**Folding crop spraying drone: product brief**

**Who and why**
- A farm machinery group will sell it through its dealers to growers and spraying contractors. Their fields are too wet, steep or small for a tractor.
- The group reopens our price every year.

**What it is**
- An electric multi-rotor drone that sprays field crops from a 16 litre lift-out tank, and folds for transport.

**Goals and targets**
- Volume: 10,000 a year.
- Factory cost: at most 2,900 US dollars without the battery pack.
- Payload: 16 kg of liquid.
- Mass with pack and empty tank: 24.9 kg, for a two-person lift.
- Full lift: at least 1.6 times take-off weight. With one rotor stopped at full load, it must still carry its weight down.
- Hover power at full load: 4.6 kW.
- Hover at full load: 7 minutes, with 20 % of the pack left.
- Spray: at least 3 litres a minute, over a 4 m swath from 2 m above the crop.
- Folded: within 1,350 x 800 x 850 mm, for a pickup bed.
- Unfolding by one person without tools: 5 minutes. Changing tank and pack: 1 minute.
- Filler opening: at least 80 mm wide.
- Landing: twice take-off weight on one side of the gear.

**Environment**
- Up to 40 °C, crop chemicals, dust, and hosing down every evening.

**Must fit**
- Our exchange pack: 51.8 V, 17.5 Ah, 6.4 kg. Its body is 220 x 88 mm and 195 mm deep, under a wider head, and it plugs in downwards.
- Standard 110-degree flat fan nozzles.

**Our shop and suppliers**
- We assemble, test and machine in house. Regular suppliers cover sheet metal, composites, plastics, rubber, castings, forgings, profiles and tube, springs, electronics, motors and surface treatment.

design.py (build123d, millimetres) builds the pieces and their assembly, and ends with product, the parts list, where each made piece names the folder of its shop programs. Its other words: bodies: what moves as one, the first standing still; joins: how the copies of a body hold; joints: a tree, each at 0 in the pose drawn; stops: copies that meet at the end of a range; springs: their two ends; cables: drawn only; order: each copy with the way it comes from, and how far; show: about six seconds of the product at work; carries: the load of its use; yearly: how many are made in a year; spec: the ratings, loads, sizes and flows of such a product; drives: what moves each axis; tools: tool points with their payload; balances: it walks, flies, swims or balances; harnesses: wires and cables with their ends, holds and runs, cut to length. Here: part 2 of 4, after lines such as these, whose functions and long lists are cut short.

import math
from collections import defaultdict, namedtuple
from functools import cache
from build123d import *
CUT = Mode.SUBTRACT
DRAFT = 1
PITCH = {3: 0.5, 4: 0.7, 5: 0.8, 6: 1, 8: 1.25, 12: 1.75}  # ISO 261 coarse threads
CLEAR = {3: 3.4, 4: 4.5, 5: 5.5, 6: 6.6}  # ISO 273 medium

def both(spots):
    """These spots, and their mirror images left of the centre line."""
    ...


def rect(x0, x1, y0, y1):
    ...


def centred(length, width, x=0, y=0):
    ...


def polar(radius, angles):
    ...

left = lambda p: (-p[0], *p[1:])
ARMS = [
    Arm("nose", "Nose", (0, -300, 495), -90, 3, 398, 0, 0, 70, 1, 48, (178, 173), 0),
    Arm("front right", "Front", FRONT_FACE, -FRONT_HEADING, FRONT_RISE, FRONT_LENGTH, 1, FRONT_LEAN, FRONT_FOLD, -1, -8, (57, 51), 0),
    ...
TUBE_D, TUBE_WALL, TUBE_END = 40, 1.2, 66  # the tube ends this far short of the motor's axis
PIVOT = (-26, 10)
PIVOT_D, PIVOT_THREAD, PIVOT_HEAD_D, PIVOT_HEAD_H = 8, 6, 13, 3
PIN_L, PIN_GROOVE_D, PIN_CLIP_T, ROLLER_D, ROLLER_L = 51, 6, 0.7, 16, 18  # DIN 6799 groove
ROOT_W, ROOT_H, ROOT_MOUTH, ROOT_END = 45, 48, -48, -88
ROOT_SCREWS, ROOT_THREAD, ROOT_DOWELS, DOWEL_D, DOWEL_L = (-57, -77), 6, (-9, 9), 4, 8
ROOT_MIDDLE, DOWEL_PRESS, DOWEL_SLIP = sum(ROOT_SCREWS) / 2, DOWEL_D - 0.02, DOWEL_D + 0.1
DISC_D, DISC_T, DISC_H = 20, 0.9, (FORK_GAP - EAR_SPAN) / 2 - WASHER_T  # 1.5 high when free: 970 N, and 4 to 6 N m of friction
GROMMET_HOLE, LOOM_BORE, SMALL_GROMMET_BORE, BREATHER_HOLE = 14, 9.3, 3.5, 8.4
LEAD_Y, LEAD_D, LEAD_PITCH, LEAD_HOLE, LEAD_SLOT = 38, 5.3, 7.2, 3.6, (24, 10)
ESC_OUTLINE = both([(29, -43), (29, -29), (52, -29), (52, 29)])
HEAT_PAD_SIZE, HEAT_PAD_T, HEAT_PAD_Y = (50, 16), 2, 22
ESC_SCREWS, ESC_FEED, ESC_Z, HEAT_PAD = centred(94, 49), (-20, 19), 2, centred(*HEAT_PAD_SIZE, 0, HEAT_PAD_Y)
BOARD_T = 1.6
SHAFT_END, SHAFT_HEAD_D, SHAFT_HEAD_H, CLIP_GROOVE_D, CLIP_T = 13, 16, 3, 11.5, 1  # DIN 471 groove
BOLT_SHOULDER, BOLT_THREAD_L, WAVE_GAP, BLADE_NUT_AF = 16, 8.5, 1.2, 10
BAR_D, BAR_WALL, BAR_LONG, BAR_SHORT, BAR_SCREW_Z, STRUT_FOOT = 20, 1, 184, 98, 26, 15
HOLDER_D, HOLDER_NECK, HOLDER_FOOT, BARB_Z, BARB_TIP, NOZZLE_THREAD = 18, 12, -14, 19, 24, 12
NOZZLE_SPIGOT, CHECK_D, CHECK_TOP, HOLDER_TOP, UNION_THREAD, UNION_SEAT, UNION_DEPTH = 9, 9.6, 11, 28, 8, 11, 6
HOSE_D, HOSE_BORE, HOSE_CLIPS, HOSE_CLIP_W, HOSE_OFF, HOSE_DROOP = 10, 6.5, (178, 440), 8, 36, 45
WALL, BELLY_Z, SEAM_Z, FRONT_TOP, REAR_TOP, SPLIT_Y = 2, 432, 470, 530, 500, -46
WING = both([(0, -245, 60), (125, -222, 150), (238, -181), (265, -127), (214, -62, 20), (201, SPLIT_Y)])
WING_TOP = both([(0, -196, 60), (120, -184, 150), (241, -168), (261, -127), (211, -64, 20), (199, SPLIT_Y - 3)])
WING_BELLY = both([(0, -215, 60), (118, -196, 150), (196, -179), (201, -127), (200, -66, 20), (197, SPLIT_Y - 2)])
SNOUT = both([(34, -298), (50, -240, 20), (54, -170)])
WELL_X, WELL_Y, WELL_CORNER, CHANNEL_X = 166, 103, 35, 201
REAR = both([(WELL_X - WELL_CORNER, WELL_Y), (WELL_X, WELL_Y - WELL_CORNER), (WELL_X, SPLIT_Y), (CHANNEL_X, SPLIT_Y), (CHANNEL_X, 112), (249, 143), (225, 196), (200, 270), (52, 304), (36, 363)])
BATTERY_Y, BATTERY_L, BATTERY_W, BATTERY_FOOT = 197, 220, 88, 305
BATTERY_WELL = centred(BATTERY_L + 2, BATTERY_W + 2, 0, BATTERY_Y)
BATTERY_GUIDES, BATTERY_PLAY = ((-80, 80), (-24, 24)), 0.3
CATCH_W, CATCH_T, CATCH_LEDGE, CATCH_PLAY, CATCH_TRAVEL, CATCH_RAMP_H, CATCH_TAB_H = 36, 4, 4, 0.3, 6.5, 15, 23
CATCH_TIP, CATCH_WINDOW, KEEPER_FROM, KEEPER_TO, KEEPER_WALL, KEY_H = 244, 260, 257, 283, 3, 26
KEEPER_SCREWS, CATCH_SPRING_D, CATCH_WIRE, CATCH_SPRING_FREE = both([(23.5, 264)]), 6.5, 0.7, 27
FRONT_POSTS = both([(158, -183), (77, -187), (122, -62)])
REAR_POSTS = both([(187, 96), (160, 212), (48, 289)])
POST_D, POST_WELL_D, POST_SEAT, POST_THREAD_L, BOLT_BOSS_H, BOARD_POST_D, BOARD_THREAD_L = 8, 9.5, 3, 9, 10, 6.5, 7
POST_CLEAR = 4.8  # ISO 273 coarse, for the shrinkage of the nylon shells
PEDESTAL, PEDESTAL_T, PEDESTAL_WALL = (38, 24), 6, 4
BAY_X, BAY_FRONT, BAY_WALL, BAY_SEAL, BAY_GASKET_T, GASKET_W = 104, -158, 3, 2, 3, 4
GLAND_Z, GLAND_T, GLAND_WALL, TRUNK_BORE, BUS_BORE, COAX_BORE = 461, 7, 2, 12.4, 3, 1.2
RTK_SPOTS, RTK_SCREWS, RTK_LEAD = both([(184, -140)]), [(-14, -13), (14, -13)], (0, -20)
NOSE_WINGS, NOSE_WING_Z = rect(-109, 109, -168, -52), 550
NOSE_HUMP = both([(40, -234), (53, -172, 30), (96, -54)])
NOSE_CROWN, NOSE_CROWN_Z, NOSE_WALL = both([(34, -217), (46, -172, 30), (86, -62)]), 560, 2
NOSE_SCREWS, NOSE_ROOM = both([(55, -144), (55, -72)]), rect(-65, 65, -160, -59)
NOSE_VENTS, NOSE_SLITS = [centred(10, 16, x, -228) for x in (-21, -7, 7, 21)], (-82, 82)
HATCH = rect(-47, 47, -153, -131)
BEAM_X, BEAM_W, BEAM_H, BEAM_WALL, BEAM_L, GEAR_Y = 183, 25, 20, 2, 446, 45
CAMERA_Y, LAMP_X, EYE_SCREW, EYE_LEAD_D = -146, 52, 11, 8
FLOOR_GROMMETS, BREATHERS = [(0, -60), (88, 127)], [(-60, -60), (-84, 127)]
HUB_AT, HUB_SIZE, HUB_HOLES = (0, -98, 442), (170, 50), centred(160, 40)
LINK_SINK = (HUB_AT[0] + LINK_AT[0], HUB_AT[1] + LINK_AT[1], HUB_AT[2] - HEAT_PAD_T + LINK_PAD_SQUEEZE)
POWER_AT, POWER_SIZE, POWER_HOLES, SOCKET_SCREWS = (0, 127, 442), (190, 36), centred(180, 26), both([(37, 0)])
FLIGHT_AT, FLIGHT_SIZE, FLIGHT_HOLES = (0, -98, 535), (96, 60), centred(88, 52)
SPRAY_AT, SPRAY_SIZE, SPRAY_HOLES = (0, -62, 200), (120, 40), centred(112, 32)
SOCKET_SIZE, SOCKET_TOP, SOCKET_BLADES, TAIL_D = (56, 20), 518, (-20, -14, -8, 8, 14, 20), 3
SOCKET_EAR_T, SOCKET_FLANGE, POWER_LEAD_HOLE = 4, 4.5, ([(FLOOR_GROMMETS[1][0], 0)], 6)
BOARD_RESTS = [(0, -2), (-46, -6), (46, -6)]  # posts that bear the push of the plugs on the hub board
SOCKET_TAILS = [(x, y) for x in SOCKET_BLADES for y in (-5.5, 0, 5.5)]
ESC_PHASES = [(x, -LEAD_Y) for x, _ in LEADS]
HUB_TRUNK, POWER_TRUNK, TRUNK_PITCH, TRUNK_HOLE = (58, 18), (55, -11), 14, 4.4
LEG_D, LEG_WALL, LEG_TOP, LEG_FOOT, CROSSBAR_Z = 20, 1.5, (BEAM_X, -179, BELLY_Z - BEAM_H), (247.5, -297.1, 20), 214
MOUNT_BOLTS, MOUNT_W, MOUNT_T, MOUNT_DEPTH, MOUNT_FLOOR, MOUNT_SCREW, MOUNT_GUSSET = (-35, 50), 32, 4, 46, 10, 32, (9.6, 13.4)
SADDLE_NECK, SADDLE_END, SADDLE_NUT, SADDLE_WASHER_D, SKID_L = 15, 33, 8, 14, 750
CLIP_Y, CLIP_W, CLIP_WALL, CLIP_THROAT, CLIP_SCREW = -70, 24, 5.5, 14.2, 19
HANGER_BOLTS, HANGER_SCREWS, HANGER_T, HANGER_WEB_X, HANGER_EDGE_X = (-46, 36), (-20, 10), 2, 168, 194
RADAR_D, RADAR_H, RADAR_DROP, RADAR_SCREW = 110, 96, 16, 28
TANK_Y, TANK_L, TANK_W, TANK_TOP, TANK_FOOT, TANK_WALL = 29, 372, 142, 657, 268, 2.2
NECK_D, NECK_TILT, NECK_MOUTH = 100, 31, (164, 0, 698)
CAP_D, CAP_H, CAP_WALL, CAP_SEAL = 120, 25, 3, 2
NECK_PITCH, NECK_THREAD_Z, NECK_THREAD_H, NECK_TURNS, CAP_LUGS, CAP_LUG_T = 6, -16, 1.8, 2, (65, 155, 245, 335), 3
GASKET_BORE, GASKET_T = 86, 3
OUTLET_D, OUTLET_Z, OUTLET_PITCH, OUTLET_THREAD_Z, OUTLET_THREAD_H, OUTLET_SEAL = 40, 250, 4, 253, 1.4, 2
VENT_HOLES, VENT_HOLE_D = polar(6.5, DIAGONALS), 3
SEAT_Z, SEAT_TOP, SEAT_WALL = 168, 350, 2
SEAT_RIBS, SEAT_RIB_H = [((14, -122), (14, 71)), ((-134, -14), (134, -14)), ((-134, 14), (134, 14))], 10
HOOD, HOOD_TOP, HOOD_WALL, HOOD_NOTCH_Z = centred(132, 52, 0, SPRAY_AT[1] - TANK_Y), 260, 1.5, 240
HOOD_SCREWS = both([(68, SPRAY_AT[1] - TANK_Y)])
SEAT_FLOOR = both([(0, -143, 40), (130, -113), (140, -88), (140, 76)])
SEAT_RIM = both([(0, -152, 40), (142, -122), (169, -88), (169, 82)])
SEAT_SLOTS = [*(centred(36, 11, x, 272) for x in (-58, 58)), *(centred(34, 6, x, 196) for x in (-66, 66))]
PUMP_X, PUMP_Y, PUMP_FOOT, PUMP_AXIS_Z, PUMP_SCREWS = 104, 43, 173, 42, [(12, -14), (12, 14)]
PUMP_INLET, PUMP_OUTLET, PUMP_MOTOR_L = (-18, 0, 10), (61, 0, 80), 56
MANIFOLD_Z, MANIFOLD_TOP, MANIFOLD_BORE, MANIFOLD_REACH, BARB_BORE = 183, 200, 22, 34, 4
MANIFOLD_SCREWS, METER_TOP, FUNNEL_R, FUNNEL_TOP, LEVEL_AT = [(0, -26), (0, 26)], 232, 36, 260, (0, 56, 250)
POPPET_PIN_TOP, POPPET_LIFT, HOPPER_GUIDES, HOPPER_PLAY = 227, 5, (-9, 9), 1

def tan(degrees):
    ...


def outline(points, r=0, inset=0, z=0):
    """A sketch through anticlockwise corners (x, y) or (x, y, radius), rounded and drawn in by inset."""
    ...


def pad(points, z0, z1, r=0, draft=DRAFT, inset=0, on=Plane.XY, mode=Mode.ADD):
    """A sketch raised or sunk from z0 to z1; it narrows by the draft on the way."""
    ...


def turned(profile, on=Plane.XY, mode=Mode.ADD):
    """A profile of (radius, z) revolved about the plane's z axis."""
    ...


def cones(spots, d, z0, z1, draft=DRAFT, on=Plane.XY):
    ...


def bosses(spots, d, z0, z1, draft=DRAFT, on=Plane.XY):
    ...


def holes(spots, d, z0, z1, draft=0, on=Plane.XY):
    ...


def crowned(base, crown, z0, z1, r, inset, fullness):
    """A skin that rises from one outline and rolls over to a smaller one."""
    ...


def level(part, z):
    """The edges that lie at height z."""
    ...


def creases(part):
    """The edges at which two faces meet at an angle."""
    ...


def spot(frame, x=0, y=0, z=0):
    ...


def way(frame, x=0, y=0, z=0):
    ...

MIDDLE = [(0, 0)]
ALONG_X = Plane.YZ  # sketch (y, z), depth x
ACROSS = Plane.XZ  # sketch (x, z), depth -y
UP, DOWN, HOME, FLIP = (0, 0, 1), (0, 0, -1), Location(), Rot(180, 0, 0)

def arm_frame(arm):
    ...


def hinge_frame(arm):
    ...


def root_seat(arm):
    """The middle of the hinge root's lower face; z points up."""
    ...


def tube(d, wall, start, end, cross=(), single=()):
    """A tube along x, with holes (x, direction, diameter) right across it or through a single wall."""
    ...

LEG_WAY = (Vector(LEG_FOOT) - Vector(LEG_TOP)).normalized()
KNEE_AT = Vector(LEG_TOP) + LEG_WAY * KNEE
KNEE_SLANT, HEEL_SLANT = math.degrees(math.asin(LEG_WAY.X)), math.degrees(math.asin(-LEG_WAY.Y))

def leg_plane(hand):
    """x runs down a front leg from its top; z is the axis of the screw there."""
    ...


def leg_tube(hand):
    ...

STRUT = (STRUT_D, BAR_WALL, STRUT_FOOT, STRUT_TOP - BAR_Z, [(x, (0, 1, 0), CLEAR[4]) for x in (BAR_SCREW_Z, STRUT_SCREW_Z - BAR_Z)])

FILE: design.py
SPRAY_BAR = (BAR_D, BAR_WALL, HOLDER_NECK - BAR_SHORT, BAR_LONG - HOLDER_NECK, [])
SKID = (LEG_D, LEG_WALL, -SKID_L / 2, SKID_L / 2, [(end * LEG_FOOT[1], (end * tan(HEEL_SLANT), 0, 1), CLEAR[5]) for end in (1, -1)])
FRONT_CROSSBAR = (LEG_D, LEG_WALL, SADDLE_NECK - KNEE_AT.X, KNEE_AT.X - SADDLE_NECK, [])
REAR_CROSSBAR = (*FRONT_CROSSBAR[:4], [(end * RADAR_SCREW, UP, CLEAR[4]) for end in (1, -1)])


def make_strut():
    return tube(*STRUT)


def make_spray_bar():
    return tube(*SPRAY_BAR)


def make_right_hand_leg():
    return tube(*leg_tube(1))


def make_left_hand_leg():
    return tube(*leg_tube(-1))


def make_skid():
    return tube(*SKID)


def make_front_crossbar():
    return tube(*FRONT_CROSSBAR)


def make_rear_crossbar():
    return tube(*REAR_CROSSBAR)


FOOT_L = 56


def make_skid_foot():
    with BuildPart() as foot:
        turned([(LEG_D / 2 + 0.6, 0), (LEG_FOOT[2], 0), (LEG_FOOT[2], FOOT_L + 5, 6), (0, FOOT_L + 5), (0, FOOT_L), (LEG_D / 2 - 0.3, FOOT_L), (LEG_D / 2 - 0.3, 2)])
    return foot.part


def socket_frame(hand):
    """A leg mount's own frame under the beam: z runs down the leg, x along the cross screw."""
    plane = leg_plane(hand)
    return Plane((0, 0, 0), plane.z_dir, plane.x_dir).location


@cache
def leg_mount_moulding(hand):
    beam = Plane(socket_frame(hand).inverse())
    flange = rect(-MOUNT_W / 2, MOUNT_W / 2, MOUNT_BOLTS[0] - 9, MOUNT_BOLTS[1] + 9)
    with BuildPart() as gussets:  # from the socket's mouth to both ends of the flange
        for side in (1, -1):
            pad(rect(*sorted(side * x for x in MOUNT_GUSSET), -70, 70), -24, MOUNT_DEPTH - 4, draft=0.55)
        for end, y in ((-1, MOUNT_BOLTS[0] - 4), (1, MOUNT_BOLTS[1] + 4)):
            toe, heel = beam.from_local_coords((0, y, -MOUNT_T + 1)), Vector(0, 0, MOUNT_DEPTH)
            split(bisect_by=Plane(toe, z_dir=beam.x_dir.cross(toe - heel) * end))
    with BuildPart() as mount:
        bosses(MIDDLE, LEG_D + 9, -8, MOUNT_DEPTH, 0.8)
        add(gussets.part)
        split(bisect_by=beam.offset(-1), keep=Keep.BOTTOM)
        loft([beam * outline(flange, 8), Pos(0, 0, MOUNT_T / -LEG_WAY.Z) * (beam * outline(flange, 8, 0.2))], ruled=True)
        holes(MIDDLE, LEG_D + 0.25, MOUNT_FLOOR, MOUNT_DEPTH, -0.6)
        holes(MIDDLE, LEG_D, MOUNT_FLOOR - 3, -8, -DRAFT)
    return mount.part


def leg_mount(hand):
    with BuildPart() as mount:
        add(leg_mount_moulding(hand))
        holes([(0, y) for y in MOUNT_BOLTS], CLEAR[5], 1, -MOUNT_T - 1, on=Plane(socket_frame(hand).inverse()))
        holes([(0, MOUNT_SCREW)], CLEAR[4], -20, 20, on=ALONG_X)
    return mount.part


def make_right_hand_leg_mount():
    return leg_mount(1)


def make_left_hand_leg_mount():
    return leg_mount(-1)


def holder_bores():
    """The bore for nozzle and check valve, the union's passage and the hollow of the plug."""
    with BuildPart() as bore:
        bosses(MIDDLE, CHECK_D + 0.2, CHECK_TOP, HOLDER_FOOT - 30, -0.5)
        bosses(MIDDLE, 7.6, HOLDER_TOP - 3, CHECK_TOP, -0.5)
    with BuildPart() as hollow:
        turned([(0, 7.5), (4.8, 7.5), (5.2, HOLDER_NECK - 3), (6.2, HOLDER_NECK - 1), (7, 60), (0, 60)], ALONG_X)
    return [bore.part, *cones([(0, BARB_Z)], 6, 0, 60, -0.5, ALONG_X), hollow.part]


@cache
def nozzle_holder_moulding():
    plug = BAR_D / 2 - BAR_WALL - 0.05
    with BuildPart() as holder:
        turned([(0, HOLDER_FOOT), (HOLDER_D / 2, HOLDER_FOOT), (HOLDER_D / 2 - 1, HOLDER_TOP, 2), (0, HOLDER_TOP)])
        turned([(0, 0), (7, 0), (7.5, HOLDER_NECK - 4), (BAR_D / 2, HOLDER_NECK - 2), (BAR_D / 2, HOLDER_NECK), (plug, HOLDER_NECK), (plug, HOLDER_NECK + 15), (plug - 0.8, HOLDER_NECK + 16), (0, HOLDER_NECK + 16)], ALONG_X)
        bosses([(0, BARB_Z)], 13.4, 0, UNION_SEAT, 0, ALONG_X)
        add(holder_bores(), mode=CUT)
    return holder.part


def make_nozzle_holder():
    with BuildPart() as holder:
        add(nozzle_holder_moulding())
        holes(MIDDLE, 10.2, HOLDER_FOOT, HOLDER_FOOT + 16)
        holes(MIDDLE, NOZZLE_THREAD, HOLDER_FOOT, HOLDER_FOOT + 12)
        holes([(0, BARB_Z)], UNION_THREAD - 1, 0, UNION_SEAT, on=ALONG_X)
        holes([(0, BARB_Z)], UNION_THREAD, UNION_SEAT - UNION_DEPTH - 2, UNION_SEAT, on=ALONG_X)
    return holder.part


BEAM_BOLTS = sorted([*(GEAR_Y + end * (LEG_TOP[1] + y) for end in (1, -1) for y in MOUNT_BOLTS), *(TANK_Y + y for y in HANGER_BOLTS)])
BEAM_Z = BELLY_Z - BEAM_H / 2


def folded(arm):
    pin = hinge_frame(arm) * Pos(*PIVOT, 0)
    return pin * Rot(0, 0, arm.fold) * pin.inverse() * arm_frame(arm)


STOWED = folded(ARMS[2])
CLIP_AT = spot(STOWED, (CLIP_Y - STOWED.position.Y) / way(STOWED, 1).Y)
CLIP_FRAME = Pos(CLIP_AT) * Rot(math.degrees(math.asin(-way(STOWED, 1).Z)), 0, 0)
CLIP_BACK = BEAM_X + BEAM_W / 2 - CLIP_AT.X
CLIP_BOLTS = [CLIP_Y - CLIP_SCREW, CLIP_Y + CLIP_SCREW]
CLIP_HOLES = [tuple(spot(CLIP_FRAME.inverse(), 0, y, BEAM_Z))[1:] for y in CLIP_BOLTS]


def make_side_beam():
    with BuildPart() as beam:
        with BuildSketch(ACROSS.offset(-GEAR_Y)):
            Rectangle(BEAM_W, BEAM_H)
            Rectangle(BEAM_W - 2 * BEAM_WALL, BEAM_H - 2 * BEAM_WALL, mode=CUT)
        extrude(amount=BEAM_L / 2, both=True)
        holes([(0, y) for y in BEAM_BOLTS], CLEAR[5], -BEAM_H, BEAM_H)
        holes([(y, 0) for y in CLIP_BOLTS], CLEAR[4], -BEAM_W, BEAM_W, on=ALONG_X)
    return beam.part


@cache
def arm_clip_moulding(hand):
    """Holds a folded rear arm beyond its first hose clip, which the sleeve cannot pass; y runs along the arm."""
    side = lambda points: points if hand > 0 else [left(p) for p in reversed(points)]
    with BuildPart() as clip:
        bosses(MIDDLE, TUBE_D + 2 * CLIP_WALL, CLIP_W / 2, -CLIP_W / 2, 0.5, ACROSS)
        pad(side(rect(CLIP_BACK + 1, -12, -6.5, 1)), CLIP_W / 2, -CLIP_W / 2, 1, 0.5, on=ACROSS)
        for end, span in ((1, (-6, 6)), (-1, (-11, 2))):
            pad(side(rect(CLIP_BACK, CLIP_BACK + 4, *span)), CLIP_W / 2, end * (CLIP_SCREW + 6), 1, 0, on=ACROSS)
        holes(MIDDLE, TUBE_D + 0.1, CLIP_W / 2, -CLIP_W, -0.5, ACROSS)
        pad(side([(0, -CLIP_THROAT), (30, -CLIP_THROAT - 12), (30, CLIP_THROAT + 12), (0, CLIP_THROAT)]), CLIP_W / 2, -CLIP_W, draft=-0.5, on=ACROSS, mode=CUT)
    return clip.part


def arm_clip(hand):
    with BuildPart() as clip:
        add(arm_clip_moulding(hand))
        holes(CLIP_HOLES, CLEAR[4], -50, 50, on=ALONG_X)
    return clip.part


def make_right_arm_clip():
    return arm_clip(1)


def make_left_arm_clip():
    return arm_clip(-1)


# ---------------------------------------------------------------- body

FRONT_ARMS, REAR_ARMS = [a for a in ARMS if a.face[1] < 0], [a for a in ARMS if a.face[1] > 0]
DROP_GATES = {"nose": rect(-19.5, 8, -27, 27), "tail": rect(-29.5, 8, -50, 50)}  # a lowered centre arm rests on the belly at its gate's edge


@cache
def front_skin(up, inset=0):
    z = FRONT_TOP - inset if up > 0 else BELLY_Z + inset
    with BuildPart() as skin:
        pad(SNOUT, SEAM_Z, z, 7, 5, inset)
        crowned(WING, WING_TOP if up > 0 else WING_BELLY, SEAM_Z, z, 7, inset, 0.75 if up > 0 else 0.35)
    return skin.part


@cache
def rear_skin(up, inset=0):
    z = REAR_TOP - inset if up > 0 else BELLY_Z + inset
    with BuildPart() as skin:
        pad(REAR, SEAM_Z, z, 7, 1.5, inset)
        pad(BATTERY_WELL, SEAM_Z, z, 9, -1.5, -inset, mode=CUT)
        if not inset:
            fillet(level(skin, z), 2.5)
    return skin.part


def arm_gates(arms, up):
    """The openings in which the arms swing."""
    gates = []
    for arm in arms:
        plan = Plane(Pos(*arm.face[:2], 0) * Rot(0, 0, arm.heading))
        reach = {"Front": (-75, 64), "Rear": (-59, 39)}.get(arm.kind)
        if not arm.side:
            points = rect(-12, 8, -27, 27) if up > 0 else DROP_GATES[arm.name]
            z = arm.face[2] + 25 if up > 0 else BELLY_Z - 1
        else:
            points = [(-10, -27), (8, -27), (8, reach[1] + 6), reach, (ROOT_MOUTH - 4, 20)]
            points = points if arm.side > 0 else [(x, -y) for x, y in reversed(points)]
            z = arm.face[2] + (29 if up > 0 else -34)
        with BuildPart() as gate:
            pad(points, SEAM_Z, z, 2, 2, on=plan)
        gates.append(gate.part)
    return gates


def cable_gates():
    """Where the side channels of the two trays open into each other."""
    with BuildPart() as gates:
        for x in (-BEAM_X, BEAM_X):
            pad(centred(22, 18, x, SPLIT_Y), SEAM_Z, BELLY_Z + 14, draft=3)
    return gates.solids()


def seat_plan(arm):
    """The ground plan under a hinge root's seat; x runs along the arm."""
    middle = spot(root_seat(arm), z=-PEDESTAL_T)
    return Plane(Pos(middle.X, middle.Y, 0) * Rot(0, 0, arm.heading))


def pedestal(arm, grow, drop):
    """A hollow block from the belly to the face of a hinge root."""
    with BuildPart() as block:
        pad(centred(*PEDESTAL), arm.face[2] - 15, BELLY_Z, 6, -1.5, -grow, seat_plan(arm))
        split(bisect_by=Plane(root_seat(arm) * Pos(0, 0, -drop) * Rot(0, 0 if drop else DRAFT, 0)), keep=Keep.BOTTOM)
    return block.part


def link_sink(inset=0):
    """A hollow block in the belly, which takes the radio link's heat from the hub board through a gap pad."""
    x, y, top = LINK_SINK
    with BuildPart() as block:
        pad(centred(*HEAT_PAD_SIZE, x, y), top - inset, BELLY_Z, 3, -4, inset)
    return block.part


def root_screw_places(arm):
    return [root_seat(arm) * Pos(x - ROOT_MIDDLE, 0, -PEDESTAL_T) * FLIP for x in ROOT_SCREWS]


def root_dowel_places(arm):
    return [root_seat(arm) * Pos(0, y, 0) for y in ROOT_DOWELS]


def pivot_spots(arms, z):
    """Where the side arms' hinge pins point through the shell."""
    pins = [(spot(hinge_frame(a), *PIVOT), way(hinge_frame(a), z=1)) for a in arms if a.side]
    return [tuple(at + axis * ((z - at.Z) / axis.Z))[:2] for at, axis in pins]


def ribs(lines, z0, z1, mode=CUT, thick=2.2, draft=DRAFT):
    """Ribs from point to point, on both sides of the centre line."""
    with BuildPart() as web:
        for a, b in {*lines, *((left(b), left(a)) for a, b in lines)}:
            pad(rect(0, math.dist(a, b), -thick / 2, thick / 2), z0, z1, draft=draft, on=Plane((*a, 0), (b[0] - a[0], b[1] - a[1], 0), (0, 0, 1)))
    add(web.part, mode=mode)


FRONT_BAY = rect(-BAY_X - GASKET_W / 2, BAY_X + GASKET_W / 2, BAY_FRONT - GASKET_W / 2, SPLIT_Y)
REAR_BAY = rect(-BAY_X - GASKET_W / 2, BAY_X + GASKET_W / 2, WELL_Y, BATTERY_WELL[0][1])
# Slit glands in the bays' walls: where each lies, the way that it faces, and its bore
GLANDS = {"nose": (0, BAY_FRONT, 90, LOOM_BORE), "front right": (BAY_X, -100, 0, LOOM_BORE), "front left": (-BAY_X, -100, 0, LOOM_BORE),
          "fore trunk": (BAY_X, -78, 0, TRUNK_BORE), "fore bus": (-BAY_X, -78, 0, BUS_BORE), "aft trunk": (BAY_X, 117, 0, TRUNK_BORE), "aft bus": (-BAY_X, 111.5, 0, BUS_BORE),
          "rear right": (BAY_X, 136, 0, LOOM_BORE), "rear left": (-BAY_X, 124.5, 0, LOOM_BORE), "tail": (-BAY_X, 140.5, 0, LOOM_BORE)}
FEEDER_GLANDS = [Pos(x, y, 2 * SEAM_Z + BAY_SEAL - GLAND_Z) * FLIP for x, y in both([(BAY_X, -142)])]
# Deep spars carry the arms' moments from their pedestals across the frame and to the side beams; a thick sole joins each low pedestal to its spars
Half = namedtuple("Half", "skin arms posts top bay walls spars soles roof_ribs drains screws rests grommet breather")
SIDE_SOLE, SOLE_T, REAR_FLOOR_T = [(133, 161), (158, 97), (201, 84), (230, 200)], 5, 2.7
FRONT_HALF = Half(
    front_skin, FRONT_ARMS, FRONT_POSTS, FRONT_TOP, FRONT_BAY,
    walls=[((BAY_X, SPLIT_Y), (BAY_X, BAY_FRONT - 1)), ((-BAY_X, BAY_FRONT), (BAY_X, BAY_FRONT))],
    spars={(3.8, 21): [((186, -130), (BAY_X, -157)), ((188, -99), (BAY_X, -52)), ((180, -113), (BAY_X, -131)), ((-BAY_X, -131), (BAY_X, -131)), ((188, -99), (188, -47)),
                       ((14, -218), (40, BAY_FRONT)), ((-158, -183), (158, -183)), ((158, -183), (200, -135))]},
    soles={},
    roof_ribs=[((146, -54), (146, -174)), ((BAY_X, -112), (160, -112)), ((-196, -84), (196, -84))],
    drains=both([(140, -134), (124, -94), (160, -62), (132, -166), (60, -171), (0, -171), (0, -200), (50, -196), (190, -160), (194, -68)]),
    screws=[(HUB_AT[0] + x, HUB_AT[1] + y) for x, y in HUB_HOLES], rests=[(HUB_AT[0] + x, HUB_AT[1] + y) for x, y in BOARD_RESTS], grommet=FLOOR_GROMMETS[0], breather=BREATHERS[0])
REAR_HALF = Half(
    rear_skin, REAR_ARMS, REAR_POSTS, REAR_TOP, REAR_BAY,
    walls=[((BAY_X, WELL_Y), (BAY_X, BATTERY_WELL[0][1]))],
    spars={(4.5, 27): [((204, 190), (BAY_X, 150)), ((200, 118), (146, 90)), ((167, 68), (130, 105)), ((158, 97), (133, 161)), ((106, 155.5), (117, 155.5)), ((BAY_X, 241), (117, 241))],
           (3, 27): [((29, 330), (29, 243.5)), ((29, 304), (52, 304)), ((96, 243.5), (209, 243.5)),
                     ((35, 243), (67, 300)), ((73, 299), (111, 243.5)), ((118, 243.5), (143, 283)), ((149, 282), (172, 243.5))]},
    soles={REAR_FLOOR_T: [REAR], SOLE_T: [SIDE_SOLE, [left(p) for p in reversed(SIDE_SOLE)], rect(-29, 29, 270, 328)]},
    roof_ribs=[((-120, 256), (120, 256)), ((36, 244), (36, 300))],
    drains=both([(183, -32), (125, 130), (138, 200), (72, 258), (0, 253), (182, 232), (110, 276), (146, 256), (168, 266), (39, 274), (38, 318)]),
    screws=[(POWER_AT[0] + x, POWER_AT[1] + y) for x, y in POWER_HOLES + SOCKET_SCREWS], rests=[], grommet=FLOOR_GROMMETS[1], breather=BREATHERS[1])


def beam_bolts(half):
    return [p for p in both([(BEAM_X, y) for y in BEAM_BOLTS]) if (p[1] < SPLIT_Y) == (half is FRONT_HALF)]


def gland_place(name):
    x, y, turn, _ = GLANDS[name]
    return Pos(x, y, GLAND_Z) * Rot(0, 0, turn)


def gland_outline(bore):
    r = bore / 2 + GLAND_WALL
    return both([(r - 0.4, -r, 2), (r + 0.2, SEAM_Z - GLAND_Z)])


def gland_notch(place, bore):
    pad(gland_outline(bore), -GLAND_T / 2, GLAND_T / 2, draft=0, on=Plane(place * ALONG_X.location), mode=CUT)


def battery_guides(z):
    """Ribs in the well, from the seam to z, which hold the pack closer than its socket does."""
    with BuildPart() as guides:
        for x in BATTERY_GUIDES[0]:
            pad(centred(4, BATTERY_W + 6, x, BATTERY_Y), SEAM_Z, z)
        for y in BATTERY_GUIDES[1]:
            pad(centred(BATTERY_L + 6, 4, 0, BATTERY_Y + y), SEAM_Z, z)
        pad(centred(BATTERY_L, BATTERY_W, 0, BATTERY_Y), SEAM_Z, z, 0, -0.55, -BATTERY_PLAY, mode=CUT)
    return guides.solids()


@cache
def tray_casting(front):
    """A node of the frame: it carries three arms and is bolted to both side beams."""
    half = FRONT_HALF if front else REAR_HALF
    with BuildPart() as room:
        add(half.skin(-1, WALL))
        ribs(half.walls, SEAM_Z, BELLY_Z, thick=BAY_WALL, draft=-DRAFT)
        for (thick, height), lines in half.spars.items():
            ribs(lines, BELLY_Z, BELLY_Z + height, thick=thick)
        for thick, soles in half.soles.items():
            for sole in soles:
                pad(sole, BELLY_Z, BELLY_Z + thick, draft=2, mode=CUT)
        if front:
            add(link_sink(), mode=CUT)
        else:
            bosses([half.grommet, half.breather], GROMMET_HOLE + 8, BELLY_Z + WALL, BELLY_Z + REAR_FLOOR_T + 1, -10)  # their seats
        holes(half.posts, POST_D, SEAM_Z, BELLY_Z, -DRAFT)
        holes(beam_bolts(half), POST_D + 2, BELLY_Z + BOLT_BOSS_H, BELLY_Z, -2)
        holes(half.screws + half.rests, BOARD_POST_D, HUB_AT[2], BELLY_Z, -2)
        add([pedestal(a, PEDESTAL_WALL, 0) for a in half.arms], mode=CUT)
    with BuildPart() as piece:
        add(half.skin(-1))
        add(room.part, mode=CUT)
        add([*arm_gates(half.arms, -1), *cable_gates(), *(pedestal(a, 0, PEDESTAL_T) for a in half.arms)], mode=CUT)
        for name, (_, y, _, bore) in GLANDS.items():
            if (y < SPLIT_Y) == front:
                gland_notch(gland_place(name), bore)
        if front:
            add(link_sink(WALL), mode=CUT)
        else:
            add(battery_guides(BELLY_Z + 3))
        for spots, d in (([half.grommet], GROMMET_HOLE), ([half.breather], BREATHER_HOLE), (half.drains, 4), *([(EYES, EYE_LEAD_D), (EYE_SCREWS, CLEAR[3])] * front)):
            holes(spots, d, BELLY_Z, BELLY_Z + (WALL if front else REAR_FLOOR_T), -2)
        holes(half.posts, 3, SEAM_Z, SEAM_Z - POST_THREAD_L, 1.5)
        holes(beam_bolts(half), 3.9, BELLY_Z + BOLT_BOSS_H, BELLY_Z + WALL, 2)
    return piece.part


def tray(half):
    with BuildPart() as piece:
        add(tray_casting(half is FRONT_HALF))
        for arm in half.arms:
            for place in root_screw_places(arm):
                holes(MIDDLE, CLEAR[ROOT_THREAD], 0, -PEDESTAL_T - 1, on=Plane(place))
            for place in root_dowel_places(arm):
                holes(MIDDLE, DOWEL_PRESS, 1, -PEDESTAL_T, on=Plane(place))
        holes(half.posts, 4, SEAM_Z, SEAM_Z - POST_THREAD_L)
        holes(half.posts, 4 - PITCH[4], SEAM_Z, SEAM_Z - POST_THREAD_L - 2)
        holes(beam_bolts(half), 5, BELLY_Z, BELLY_Z + BOLT_BOSS_H)
        holes(half.screws, 3, HUB_AT[2], HUB_AT[2] - BOARD_THREAD_L)
        holes(half.screws, 3 - PITCH[3], HUB_AT[2], HUB_AT[2] - BOARD_THREAD_L - 1)
    return piece.part


EYES = [(x, CAMERA_Y) for x in (0, -LAMP_X, LAMP_X)]
EYE_SCREWS = [(x + end * EYE_SCREW, y) for x, y in EYES for end in (1, -1)]


def make_front_tray():
    return tray(FRONT_HALF)


def make_rear_tray():
    return tray(REAR_HALF)


def gasket_room(half):
    with BuildPart() as room:
        pad(half.bay, SEAM_Z, SEAM_Z + BAY_SEAL, draft=3, inset=-0.5)
    return room.part


def shell(half):
    """A cover; no load of the arms passes through it."""
    with BuildPart() as room:
        add(half.skin(1, WALL))
        ribs(half.roof_ribs, half.top, half.top - 10)
        ribs(half.walls, SEAM_Z, half.top, thick=WALL, draft=-0.55)
        holes(half.posts, POST_WELL_D + 4.4, SEAM_Z, half.top, -0.6)
    with BuildPart() as piece:
        add(half.skin(1))
        add(room.part, mode=CUT)
        add([*arm_gates(half.arms, 1), gasket_room(half)], mode=CUT)
        holes(half.posts, POST_WELL_D, SEAM_Z + POST_SEAT, half.top, -0.6)
        holes(half.posts, POST_CLEAR, SEAM_Z, SEAM_Z + POST_SEAT)
        holes(pivot_spots(half.arms, half.top - WALL), PIVOT_HEAD_D, half.top - WALL - 0.5, half.top)
    return piece.part


FLIGHT_SCREWS = [(FLIGHT_AT[0] + x, FLIGHT_AT[1] + y) for x, y in FLIGHT_HOLES]
SHOULDER_SEAM, SHOULDER_DIMPLES = ((136, -50), (113, -232)), both([(246, -128), (232, -160)])


def make_front_shell():
    with BuildPart() as seams:
        ribs([SHOULDER_SEAM], FRONT_TOP + 1, SEAM_Z + 2, Mode.ADD, 2.2, 0.55)
        add(front_skin(1, 0.6), mode=CUT)
    with BuildPart() as piece:
        add(shell(FRONT_HALF))
        pad(HATCH, FRONT_TOP, FRONT_TOP - WALL, 6, mode=CUT)
        for place in FEEDER_GLANDS:
            gland_notch(place, COAX_BORE)
        bosses([*FLIGHT_SCREWS, FLIGHT_AT[:2]], BOARD_POST_D, FLIGHT_AT[2], FRONT_TOP, -DRAFT)
        holes(FLIGHT_SCREWS, 2.3, FLIGHT_AT[2], FRONT_TOP - WALL - 1)
        holes([*NOSE_SCREWS, *((x + u, y + v) for x, y in RTK_SPOTS for u, v in RTK_SCREWS)], CLEAR[3], FRONT_TOP, FRONT_TOP - WALL)
        holes([(x + RTK_LEAD[0], y + RTK_LEAD[1]) for x, y in RTK_SPOTS], 7, FRONT_TOP, FRONT_TOP - WALL)
        holes(SHOULDER_DIMPLES, 4.5, FRONT_TOP, FRONT_TOP - 0.8, 10)
        add(seams.part, mode=CUT)
    return piece.part


def make_rear_shell():
    with BuildPart() as piece:
        add(shell(REAR_HALF))
        add(battery_guides(REAR_TOP - 3))
        add(gasket_room(REAR_HALF), mode=CUT)
        pad(centred(*SOCKET_SIZE, *POWER_AT[:2]), REAR_TOP, REAR_TOP - WALL, 3, inset=-0.3, mode=CUT)
        holes(KEEPER_SCREWS, CLEAR[3], REAR_TOP, REAR_TOP - WALL)
    return piece.part


def frame_gasket(points, r=1, inset=0):
    with BuildPart() as gasket:
        pad(points, 0, BAY_GASKET_T, r, 0, inset)
        pad(points, 0, BAY_GASKET_T, r, 0, inset + GASKET_W, mode=CUT)
    return gasket.part


def make_front_bay_gasket():
    return frame_gasket(FRONT_BAY)


def make_rear_bay_gasket():
    return frame_gasket(REAR_BAY)


def make_nose_gasket():
    return frame_gasket(NOSE_ROOM, 7)


def make_socket_gasket():
    return frame_gasket(centred(*SOCKET_SIZE), 3, -GASKET_W)


CATCH_Z = CATCH_LEDGE + CATCH_PLAY

CATCH_SPRING_L = KEEPER_TO - KEEPER_WALL - CATCH_WINDOW


def make_battery_catch():
    """A bolt on the rear shell. The pack's head pushes it back by its ramps; a finger pulls it back by its tab."""
    top, half, window, heel = CATCH_Z + CATCH_T, CATCH_W / 2, CATCH_SPRING_D / 2 + CATCH_PLAY, KEEPER_FROM - CATCH_TRAVEL
    with BuildPart() as catch:
        pad(rect(-half, half, CATCH_TIP, KEEPER_TO + 3.4), CATCH_Z, top)
        pad(rect(2 - half, half - 2, KEEPER_TO, KEEPER_TO + 3), top, CATCH_TAB_H, 1)
        for x in (-15, -5, 5, 15):
            pad(rect(x - 1.4, x + 1.4, CATCH_TIP + 1, heel), top, CATCH_RAMP_H)
        for x in (-window - 1.4, window + 1.4, 1.5 - half, half - 1.5):  # runners
            pad(rect(x - 1.3, x + 1.3, heel + 1, KEEPER_TO + 3), CATCH_Z, 0.1)
        pad(rect(-window - 1, window + 1, CATCH_WINDOW - 2.6, CATCH_WINDOW), CATCH_Z, 0.1, draft=0.6)  # seat of the spring
        pad([(CATCH_TIP - 0.5, CATCH_Z), (heel - 0.6, CATCH_RAMP_H + 0.5), (CATCH_TIP - 0.5, CATCH_RAMP_H + 0.5)], -CATCH_W, CATCH_W, draft=0, on=ALONG_X, mode=CUT)
        pad(rect(-window, window, CATCH_WINDOW, KEEPER_TO), CATCH_Z, top, draft=-0.6, mode=CUT)
    return catch.part


def keeper_tunnel(reach=1):
    with BuildPart() as tunnel:
        pad(rect(-CATCH_W / 2, CATCH_W / 2, KEEPER_FROM - reach, KEEPER_TO + reach), 0, CATCH_Z + CATCH_T + 0.2, inset=-CATCH_PLAY)
    return tunnel.part


def make_catch_keeper():
    """Guides the catch and backs its spring. The head of a pack that is turned round lands on the two posts."""
    half, roof = CATCH_W / 2 + CATCH_PLAY + KEEPER_WALL, CATCH_Z + CATCH_T + 0.2
    with BuildPart() as keeper:
        pad(rect(-half, half, KEEPER_FROM, KEEPER_TO), 0, roof + KEEPER_WALL, 1, 0.6)
        add(keeper_tunnel(), mode=CUT)
        pad(rect(-3, 3, KEEPER_TO - KEEPER_WALL, KEEPER_TO - 0.3), roof, 1)
        bosses(KEEPER_SCREWS, 7.6, 0, KEY_H)
        holes(KEEPER_SCREWS, 2.5, 0, 13, 0.5)
        holes(KEEPER_SCREWS, 3.4, KEY_H, 14.5, DRAFT)
    return keeper.part


def make_catch_spring():
    with BuildPart() as spring:
        turned(rect(CATCH_SPRING_D / 2 - CATCH_WIRE, CATCH_SPRING_D / 2, 0, CATCH_SPRING_L))
    return spring.part


def nose_skin(inset=0):
    with BuildPart() as hump:
        loft([outline(NOSE_HUMP, 6, inset, FRONT_TOP), outline(NOSE_CROWN, 6, inset * 0.8, NOSE_CROWN_Z - inset)], ruled=True)
        fillet(level(hump, NOSE_CROWN_Z - inset), 3 - inset)
    with BuildPart() as skin:
        pad(NOSE_WINGS, FRONT_TOP, NOSE_WING_Z - inset, 8, 4, inset)
        fillet(level(skin, NOSE_WING_Z - inset), 4 - inset)
        add(hump.part)
    return skin.part


def nose_slits():
    with BuildPart() as slits:
        for x in NOSE_SLITS:
            pad(centred(40, 8, x, NOSE_WINGS[0][1]), FRONT_TOP, FRONT_TOP + 7, draft=4)
    return slits.solids()


def make_nose_cover():
    """Hood over the flight controller. Air comes in at the grille, passes round the sealed room and leaves under the wings."""
    with BuildPart() as wall:
        pad(NOSE_ROOM, FRONT_TOP + BAY_SEAL, NOSE_CROWN_Z, 7, -0.55, 1.2)
        pad(NOSE_ROOM, FRONT_TOP + BAY_SEAL, NOSE_CROWN_Z, 7, 0.55, GASKET_W - 1.2, mode=CUT)
    with BuildPart() as room:
        add(nose_skin(NOSE_WALL))
        add(wall.part, mode=CUT)
        holes(NOSE_SCREWS, 5.6, FRONT_TOP, NOSE_CROWN_Z, -0.55)
    with BuildPart() as cover:
        add(nose_skin())
        add(room.part, mode=CUT)
        holes(NOSE_SCREWS, 2.4, FRONT_TOP, FRONT_TOP + 18, 0.5)
        for vent in NOSE_VENTS:
            pad(vent, NOSE_CROWN_Z, FRONT_TOP + 4, 1.5, mode=CUT)
        add(nose_slits(), mode=CUT)
    return cover.part


def pair(middle, pitch):
    return [(middle[0] + end * pitch / 2, middle[1]) for end in (1, -1)]


def board(corners, screws, *lead_holes):
    with BuildPart() as piece:
        pad(corners, 0, BOARD_T, 2, 0)
        for spots, d in ((screws, 3.2), *lead_holes):
            holes(spots, d, 0, BOARD_T)
    return piece.part


def make_speed_controller():
    return board(ESC_OUTLINE, ESC_SCREWS, (ESC_PHASES, LEAD_HOLE))


def make_hub_board():
    return board(centred(*HUB_SIZE), HUB_HOLES, (pair(HUB_TRUNK, TRUNK_PITCH), TRUNK_HOLE))


def make_power_board():
    return board(centred(*POWER_SIZE), POWER_HOLES + SOCKET_SCREWS, (pair(POWER_TRUNK, TRUNK_PITCH), TRUNK_HOLE), (SOCKET_TAILS, TAIL_D), POWER_LEAD_HOLE)


def make_flight_controller():
    return board(centred(*FLIGHT_SIZE), FLIGHT_HOLES)


def make_spray_board():
    return board(centred(*SPRAY_SIZE), SPRAY_HOLES)


# ---------------------------------------------------------------- tank and seat

NECK = Pos(NECK_MOUTH) * Rot(0, NECK_TILT, 0)
THREAD_START = 45
HOPPER_L, HOPPER_W = 2 * WELL_X - 6, TANK_W - 4
HOPPER_FLANK = [(142, TANK_FOOT + 14), (HOPPER_L / 2 + 2, 372)]
HANDLE = [(-182, 620, 0), (-112, 620, 0), (-112, 674), (-96, 691), (52, 691), (66, 674), (66, 620, 0), (120, 620, 0), (120, 676), (66, 715), (-118, 715), (-182, 656)]
HANDLE_FLARE = both([(50, 600), (50, 648, 14), (16, 686, 30), (16, 730)])
TETHER = [(96, 14, 706), (76, 25, 690), (56, 18, 679), (56, -18, 679), (76, -25, 690)]
PANEL = rect(-152, 152, 524, 612)


@cache
def tank_skin(inset=0, neck=0):
    w, h = HOPPER_L / 2, HOPPER_W / 2
    with BuildPart() as hopper:
        pad(both([(w, -h), (w, h - WELL_CORNER + 2), (w - WELL_CORNER + 2, h)]), TANK_FOOT - 1, REAR_TOP + 30, 18, 0, inset)
        pad(both([(40, TANK_FOOT, 60), (*HOPPER_FLANK[0], 24), (*HOPPER_FLANK[1], 0), (w + 2, 600, 0)]), -TANK_W, TANK_W, draft=0, inset=inset, on=ACROSS, mode=Mode.INTERSECT)
        pad(rect(-h - 1, h + 1, TANK_FOOT - 1, 600), -TANK_L, TANK_L, 26, 0, inset, ALONG_X, Mode.INTERSECT)
    with BuildPart() as handle:
        pad(HANDLE, -TANK_W, TANK_W, 14, 0, inset, ACROSS)
        pad(HANDLE_FLARE, -TANK_L, TANK_L, 0, 0, inset, ALONG_X, Mode.INTERSECT)
        fillet([e for e in creases(handle.part) if e.center().Z > HANDLE[0][1] + 3], 7 - inset)
    with BuildPart() as skin:
        pad(centred(TANK_L, TANK_W + 2), REAR_TOP + inset, TANK_TOP - inset, 24, 0, inset)
        fillet(level(skin, TANK_TOP - inset), 20 - inset)
        fillet(level(skin, REAR_TOP + inset), 7 - inset)
        for face in (1, -1):
            pad(PANEL, face * (TANK_W / 2 + 1 - inset), face * (TANK_W / 2 - 1 - inset), 10, 60, -inset / 4, ACROSS, CUT)
        add([hopper.part, handle.part])
        turned([(0, -120), (NECK_D / 2 + 12 - inset, -120), (NECK_D / 2 - inset, -44), (NECK_D / 2 - inset, neck), (0, neck)], Plane(NECK))
        bosses(MIDDLE, OUTLET_D - 2 * inset, OUTLET_Z - neck, TANK_FOOT + 10, 0)
        fillet([e for e in creases(skin.part) if e.center().Z > 560 and abs(e.center().Y) < h - inset and Plane(NECK).to_local_coords(e @ 0.5).Z < -3], 4 + inset)
        fillet([e for e in creases(skin.part) if abs(e.center().Z - REAR_TOP - inset) < 0.1 or (e @ 0.5 - Vector(0, 0, TANK_FOOT)).length < OUTLET_D / 2 + 1], 3 + inset)
    return skin.part


def coarse_thread(d, z, pitch, height, turns, play=0):
    r, foot, crest = d / 2, pitch / 4 + play, pitch / 10 + play
    with BuildPart() as ridge:
        section = ACROSS * outline([(r - 0.5, z - foot), (r + height + play, z - crest), (r + height + play, z + crest), (r - 0.5, z + foot)])
        sweep(section, Edge.make_helix(pitch, pitch * turns, r, (0, 0, z)), is_frenet=True)
    return ridge.part


@cache
def tank_outside():
    with BuildPart() as outside:
        add(tank_skin())
        add(NECK * Rot(0, 0, THREAD_START) * coarse_thread(NECK_D, NECK_THREAD_Z, NECK_PITCH, NECK_THREAD_H, NECK_TURNS))
        add(Rot(0, 0, THREAD_START) * coarse_thread(OUTLET_D, OUTLET_THREAD_Z, OUTLET_PITCH, OUTLET_THREAD_H, NECK_TURNS))
    return outside.part


def make_tank():
    with BuildPart() as tank:
        add(tank_outside())
        add(tank_skin(TANK_WALL, 1), mode=CUT)
    return tank.part


CAP_LUG = rect(NECK_D / 2 + 0.3, NECK_D / 2 + NECK_THREAD_H + 1, -4, 4)


def lug_plane(angle):
    """The middle of a lug, between two turns of the neck's thread."""
    return Plane.XY.rotated((0, 0, angle)).offset(NECK_THREAD_Z + NECK_PITCH * (0.52 + (angle - THREAD_START) / 360))


def lug_windows():
    """The pins of the mould that form the lugs' upper faces."""
    with BuildPart() as windows:
        for angle in CAP_LUGS:
            pad(rect(NECK_D / 2 + 0.3, NECK_D / 2 + NECK_THREAD_H + 0.6, -4.2, 4.2), CAP_LUG_T / 2, CAP_H, draft=-0.6, on=lug_plane(angle))
    return windows.solids()


def make_tank_cap():
    """Origin at the neck's mouth."""
    r, roof, skirt = CAP_D / 2, CAP_SEAL + CAP_WALL, CAP_SEAL + CAP_WALL - CAP_H
    bore, spigot = NECK_D / 2 + NECK_THREAD_H + 0.3, GASKET_BORE / 2 + 0.95
    with BuildPart() as cap:
        turned([(3, CAP_SEAL), (spigot - 2, CAP_SEAL), (spigot - 1.8, -2), (spigot - 0.1, -2), (spigot, CAP_SEAL), (bore, CAP_SEAL), (bore + 0.2, skirt + 4), (bore + 2, skirt + 4), (bore + 2.2, CAP_SEAL),
                (r - 3.4, CAP_SEAL), (r - 3.2, skirt + 10), (r - 2.4, skirt + 9), (r - 2.2, skirt), (r, skirt),
                (r - 0.2, skirt + 11), (r - 1.2, skirt + 12), (r - 1.5, roof, 3), (30, roof), (29, roof + 3), (27, roof + 3), (26.5, roof),
                (14.5, roof), (14, roof + 5), (12, roof + 5), (11.5, roof), (3, roof)])
        holes(VENT_HOLES, VENT_HOLE_D, CAP_SEAL, roof)  # air comes in past the umbrella under the roof
        for angle in CAP_LUGS:  # an interrupted thread, which needs no unscrewing core
            pad(CAP_LUG, CAP_LUG_T / 2, -CAP_LUG_T / 2, on=lug_plane(angle))
        add(lug_windows(), mode=CUT)
        for angle in range(0, 360, 90):  # finger ribs
            pad(rect(28, r - 5, -1.5, 1.5), roof, roof + 6, 1, 3, on=Plane.XY.rotated((0, 0, angle + 20)))
        bosses(polar(r - 14, [110]), 5, roof, roof + 11, 3)  # peg
    return cap.part


def make_cap_gasket():
    with BuildPart() as gasket:
        bosses(MIDDLE, NECK_D, 0, GASKET_T, 0)
        holes(MIDDLE, GASKET_BORE, 0, GASKET_T)
    return gasket.part


def seat_skin(inset=0):
    with BuildPart() as skin:
        loft([outline(SEAT_FLOOR, 12, inset, SEAT_Z + inset), outline(SEAT_RIM, 12, inset, SEAT_TOP)], ruled=True)
        fillet(level(skin, SEAT_Z + inset), 4 - inset)
    return skin.part


PUMPS = [Pos(x * PUMP_X, y * PUMP_Y, PUMP_FOOT) * Rot(0, 0, 90 - 90 * x) for x, y in ((1, -1), (1, 1), (-1, 1), (-1, -1))]
PUMP_WINDOWS = [[(y + u, PUMP_FOOT + v) for u, v in both([(24, -0.5), (24, 67), (8.5, 67), (8.5, PUMP_OUTLET[2] + 3)])] for y in (-PUMP_Y, PUMP_Y)]
CORNER_SLOT = [(122, 184), (127, 184), (141, 330), (136, 330)]
SEAT_VENTS = [*SEAT_SLOTS, CORNER_SLOT, [left(p) for p in reversed(CORNER_SLOT)]]
SEAT_SCREWS = both([(BEAM_X, y) for y in HANGER_SCREWS])
SPRAY_SCREWS = [(SPRAY_AT[0] + x, SPRAY_AT[1] - TANK_Y + y) for x, y in SPRAY_HOLES]
SEAT_EAR_T, TALL_POSTS = 4, ((SPRAY_SCREWS, SPRAY_AT[2]), ([LEVEL_AT[:2]], LEVEL_AT[2]))


def post_cores():
    return [pin for spots, top in TALL_POSTS for pin in cones(spots, 4.2, SEAT_Z, top - 11.5, 0.5)]


def hopper_guides():
    """Ribs on both end walls, which stand the tank upright as it comes down."""
    (x0, z0), (x1, z1) = HOPPER_FLANK
    with BuildPart() as guides:
        ribs([((x0, y), (HANGER_EDGE_X, y)) for y in HOPPER_GUIDES], SEAT_TOP - 2, SEAT_Z, Mode.ADD, 1.4, -0.5)
        pad(both([(x0 - 1, SEAT_Z), (x0 + HOPPER_PLAY, z0), (x1 + HOPPER_PLAY, z1)]), -TANK_W, TANK_W, draft=0, on=ACROSS, mode=CUT)
        add(seat_skin(SEAT_WALL / 2), mode=Mode.INTERSECT)
    return guides.solids()


def make_tank_seat():
    feet = [tuple(spot(pump, x, y))[:2] for pump in PUMPS for x, y in PUMP_SCREWS]
    with BuildPart() as seat:
        add(seat_skin())
        pad(rect(-HANGER_EDGE_X, HANGER_EDGE_X, HANGER_SCREWS[0] - 18, HANGER_SCREWS[1] + 18), SEAT_TOP, SEAT_TOP - SEAT_EAR_T, 8, 2)
        add(seat_skin(SEAT_WALL), mode=CUT)
        add(hopper_guides())
        for window in PUMP_WINDOWS:
            for end in (1, -1):
                pad(window, end * 130, end * 160, 4, -DRAFT, on=ALONG_X, mode=CUT)
        for vent in SEAT_VENTS:
            pad(vent, 96, 155, 2, -0.6, on=ACROSS, mode=CUT)
        ribs(SEAT_RIBS, SEAT_Z + 1, SEAT_Z - SEAT_RIB_H, Mode.ADD)  # they bear the push of the tank's valve
        holes(HOOD_SCREWS, CLEAR[3], SEAT_Z, SEAT_Z + SEAT_WALL)
        bosses(feet, 12, SEAT_Z + 1, PUMP_FOOT, 3)
        holes(feet, CLEAR[4], SEAT_Z, PUMP_FOOT)
        holes(SEAT_SCREWS, CLEAR[4], SEAT_TOP, SEAT_TOP - SEAT_EAR_T)
        for spots, top in (*TALL_POSTS, (MANIFOLD_SCREWS, MANIFOLD_Z - 3)):
            bosses(spots, 6.5, top, SEAT_Z + 1, -0.5)
            holes(spots, 2.4, top, top - 10, 0.5)
        add(post_cores(), mode=CUT)
        holes(both([(70, 0)]), 10, SEAT_Z, SEAT_Z + 4)  # drains
    return seat.part


def hood_room():
    """The inside of the hood, open toward the pumps, and the notch for the feed."""
    floor, (x0, y0), (x1, y1) = SEAT_Z + SEAT_WALL, HOOD[0], HOOD[2]
    with BuildPart() as room:
        pad(rect(x0, x1, y0, y1 + 10), floor, HOOD_TOP - HOOD_WALL, 5, 0.6, HOOD_WALL)
        pad(centred(14, 12, 0, y0), floor, HOOD_NOTCH_Z, draft=2)
    return room.part


def make_splash_hood():
    """Keeps what runs down the tank off the spray board."""
    floor = SEAT_Z + SEAT_WALL
    with BuildPart() as hood:
        pad([(*p, 5 * (k < 2)) for k, p in enumerate(HOOD)], floor, HOOD_TOP, draft=0.6)
        bosses(HOOD_SCREWS, 6.5, floor, floor + 11)
        add(hood_room(), mode=CUT)
        holes(HOOD_SCREWS, 2.4, floor, floor + 9, 0.5)
    return hood.part


HANGER_TOP, HANGER_TAPER = BELLY_Z - BEAM_H, 12
HANGER_MID = sum(HANGER_BOLTS) / 2
HANGER_WIDE, HANGER_NARROW = HANGER_BOLTS[1] - HANGER_BOLTS[0] + 22, HANGER_SCREWS[1] - HANGER_SCREWS[0] + 22


def make_seat_hanger():
    t, x0, x1 = HANGER_T, HANGER_WEB_X, HANGER_EDGE_X
    with BuildPart() as hanger:
        pad([(x0, SEAT_TOP, 2 * t), (x1, SEAT_TOP), (x1, SEAT_TOP + t), (x0 + t, SEAT_TOP + t, t), (x0 + t, HANGER_TOP - t, t), (x1, HANGER_TOP - t), (x1, HANGER_TOP), (x0, HANGER_TOP, 2 * t)],
            -HANGER_WIDE, HANGER_WIDE, draft=0, on=ACROSS)
        pad(both([(HANGER_NARROW / 2, SEAT_TOP - 1), (HANGER_NARROW / 2, SEAT_TOP + HANGER_TAPER), (HANGER_WIDE / 2, HANGER_TOP - HANGER_TAPER), (HANGER_WIDE / 2, HANGER_TOP + 1)]), x0 - 1, x1 + 1, draft=0, on=ALONG_X, mode=Mode.INTERSECT)
        holes([(BEAM_X, y - HANGER_MID) for y in HANGER_BOLTS], CLEAR[5], HANGER_TOP - t, HANGER_TOP)
        holes([(BEAM_X, y - HANGER_MID) for y in HANGER_SCREWS], CLEAR[4], SEAT_TOP, SEAT_TOP + t)
    return hanger.part


BARB_PLANES = [ALONG_X.rotated((0, 0, angle)) for angle in range(0, 360, 90)]
MANIFOLD_H = MANIFOLD_TOP - MANIFOLD_Z
MANIFOLD_CUP = [(0, -5), (MANIFOLD_BORE / 2 - 0.2, -5, 1), (MANIFOLD_BORE / 2, MANIFOLD_H - 1), (MANIFOLD_BORE / 2 + 0.6, MANIFOLD_H), (0, MANIFOLD_H)]


def barb(root, tip):
    """The profile of a spigot that stretches the hose over its lip."""
    r = HOSE_BORE / 2 + 0.2
    return [(0, root), (r, root), (r, tip - 6), (r + 0.6, tip - 6), (r, tip), (0, tip)]


def make_manifold():
    """Shares the flow meter's outlet among the four pumps."""
    r = MANIFOLD_BORE / 2
    with BuildPart() as manifold:
        turned([(0, -8), (r + 2.8, -8, 2), (r + 3, 0), (r + 2.7, MANIFOLD_H), (0, MANIFOLD_H)])
        pad(centred(9, 62), 0, -3, 4, 2, on=Plane.XY.rotated((0, 0, -45)))
        for plane in BARB_PLANES:
            turned(barb(8, MANIFOLD_REACH), plane)
            bosses(MIDDLE, HOSE_D, 8, MANIFOLD_REACH - 14, 0, plane)
            holes(MIDDLE, BARB_BORE, 5, MANIFOLD_REACH + 1, -0.5, plane)
        turned(MANIFOLD_CUP, mode=CUT)
        holes(MANIFOLD_SCREWS, CLEAR[3], -3, 0, on=Plane.XY.rotated((0, 0, -45)))
    return manifold.part


# ---------------------------------------------------------------- bought parts

def hexagon(across_flats):
    return polar(across_flats / math.sqrt(3), range(0, 360, 60))


def make_button_screw(d, length):
    head, height, key = {3: (5.7, 1.65, 2), 4: (7.6, 2.2, 2.5), 5: (9.5, 2.75, 3), 6: (10.5, 3.3, 4)}[d]  # ISO 7380
    with BuildPart() as screw:
        turned([(0, -length), (d * 0.38, -length), (d / 2, d * 0.12 - length), (d / 2, 0), (head / 2, 0), (head * 0.46, height * 0.4), (head * 0.26, height), (0, height)])
        pad(hexagon(key), height, height * 0.3, draft=0, mode=CUT)
    return screw.part


def make_tapping_screw(length):
    with BuildPart() as screw:
        turned([(0, -length), (0.3, -length), (1.45, 2.3 - length), (1.45, 0), (2.75, 0), (2.75, 1.4), (1.8, 2.4), (0, 2.4)])
        for size in ((2.8, 0.7), (0.7, 2.8)):
            pad(centred(*size), 2.4, 1.1, draft=0, mode=CUT)
    return screw.part


PIN_R = PIVOT_D / 2 - 0.02
PIN_HEAD = [(PIN_R, 0), (PIVOT_HEAD_D / 2, 0), (PIVOT_HEAD_D / 2, PIVOT_HEAD_H - 0.8), (PIVOT_HEAD_D / 2 - 0.8, PIVOT_HEAD_H), (0, PIVOT_HEAD_H)]


def make_hinge_pin():
    groove = -ROOT_H - PIN_CLIP_T - 0.05
    with BuildPart() as pin:
        turned([(0, -PIN_L), (PIN_R - 0.8, -PIN_L), (PIN_R, 1 - PIN_L), (PIN_R, groove), (PIN_GROOVE_D / 2, groove), (PIN_GROOVE_D / 2, -ROOT_H), (PIN_R, -ROOT_H), *PIN_HEAD])
    return pin.part


def make_e_clip():
    with BuildPart() as clip:
        turned(rect(PIN_GROOVE_D / 2, 6, 0, PIN_CLIP_T))
        pad(rect(0, 7, -2.65, 2.65), 0, PIN_CLIP_T, draft=0, mode=CUT)
    return clip.part


def make_blade_bolt():
    r, end = PIVOT_THREAD / 2, -BOLT_SHOULDER - BOLT_THREAD_L
    with BuildPart() as screw:
        turned([(0, end), (r - 0.6, end), (r, end + 0.6), (r, -BOLT_SHOULDER), (PIN_R, -BOLT_SHOULDER), *PIN_HEAD])
        pad(hexagon(4), PIVOT_HEAD_H, 0.4, draft=0, mode=CUT)
    return screw.part


def make_nut(d, across_flats, height, collar=0):
    with BuildPart() as nut:
        pad(hexagon(across_flats), 0, height, draft=0)
        if collar:
            bosses(MIDDLE, across_flats - 0.4, height, height + collar, 15)
        holes(MIDDLE, d, 0, height + collar)
    return nut.part


def ring(bore, outside, z0, z1):
    with BuildPart() as piece:
        turned(rect(bore / 2, outside / 2, z0, z1))
    return piece.part


def make_circlip():
    with BuildPart() as clip:
        turned(rect(CLIP_GROOVE_D / 2, 7.7, 0, CLIP_T))
        pad(rect(0, 10, -1, 1), 0, CLIP_T, draft=0, mode=CUT)
    return clip.part


def make_disc_spring():
    bore = PIVOT_D / 2 + 0.1
    with BuildPart() as spring:
        turned([(bore, 0), (DISC_D / 2, DISC_H - DISC_T), (DISC_D / 2, DISC_H), (bore, DISC_T)])
    return spring.part


def make_dowel():
    with BuildPart() as dowel:
        bosses(MIDDLE, DOWEL_D, -DOWEL_L / 2, DOWEL_L / 2, 0)
        chamfer(dowel.edges().filter_by(GeomType.CIRCLE), 0.4)
    return dowel.part


def make_floor_grommet():
    r, bore = GROMMET_HOLE / 2, SMALL_GROMMET_BORE / 2
    with BuildPart() as grommet:
        turned([(bore, -2), (r + 2, -2), (r + 2, 0), (r, 0), (r, WALL), (r + 0.8, WALL), (r - 0.5, WALL + 2), (bore, WALL + 2)])
    return grommet.part


def make_gland(bore, wall=BAY_WALL):
    """Opens at a knife cut to take the cable; its tapered notch and the gasket over it squeeze it shut."""
    r = bore / 2 + GLAND_WALL + 1
    with BuildPart() as gland:
        pad(gland_outline(bore), -GLAND_T / 2, GLAND_T / 2, draft=0, inset=-0.2, on=ALONG_X)
        for end in (1, -1):
            pad(rect(-r, r, -r, SEAM_Z - GLAND_Z), end * wall / 2, end * GLAND_T / 2, draft=0, on=ALONG_X)
        holes(MIDDLE, bore, -GLAND_T, GLAND_T, on=ALONG_X)
    return gland.part


def make_breather():
    r, wall = BREATHER_HOLE / 2, WALL
    with BuildPart() as breather:
        turned([(0, -3), (r + 2.5, -3, 1.5), (r + 2.5, 0), (r, 0), (r, wall), (r + 0.6, wall), (r - 0.5, wall + 2), (2.5, wall + 2), (2.5, -1.5), (0, -1.5)])
    return breather.part
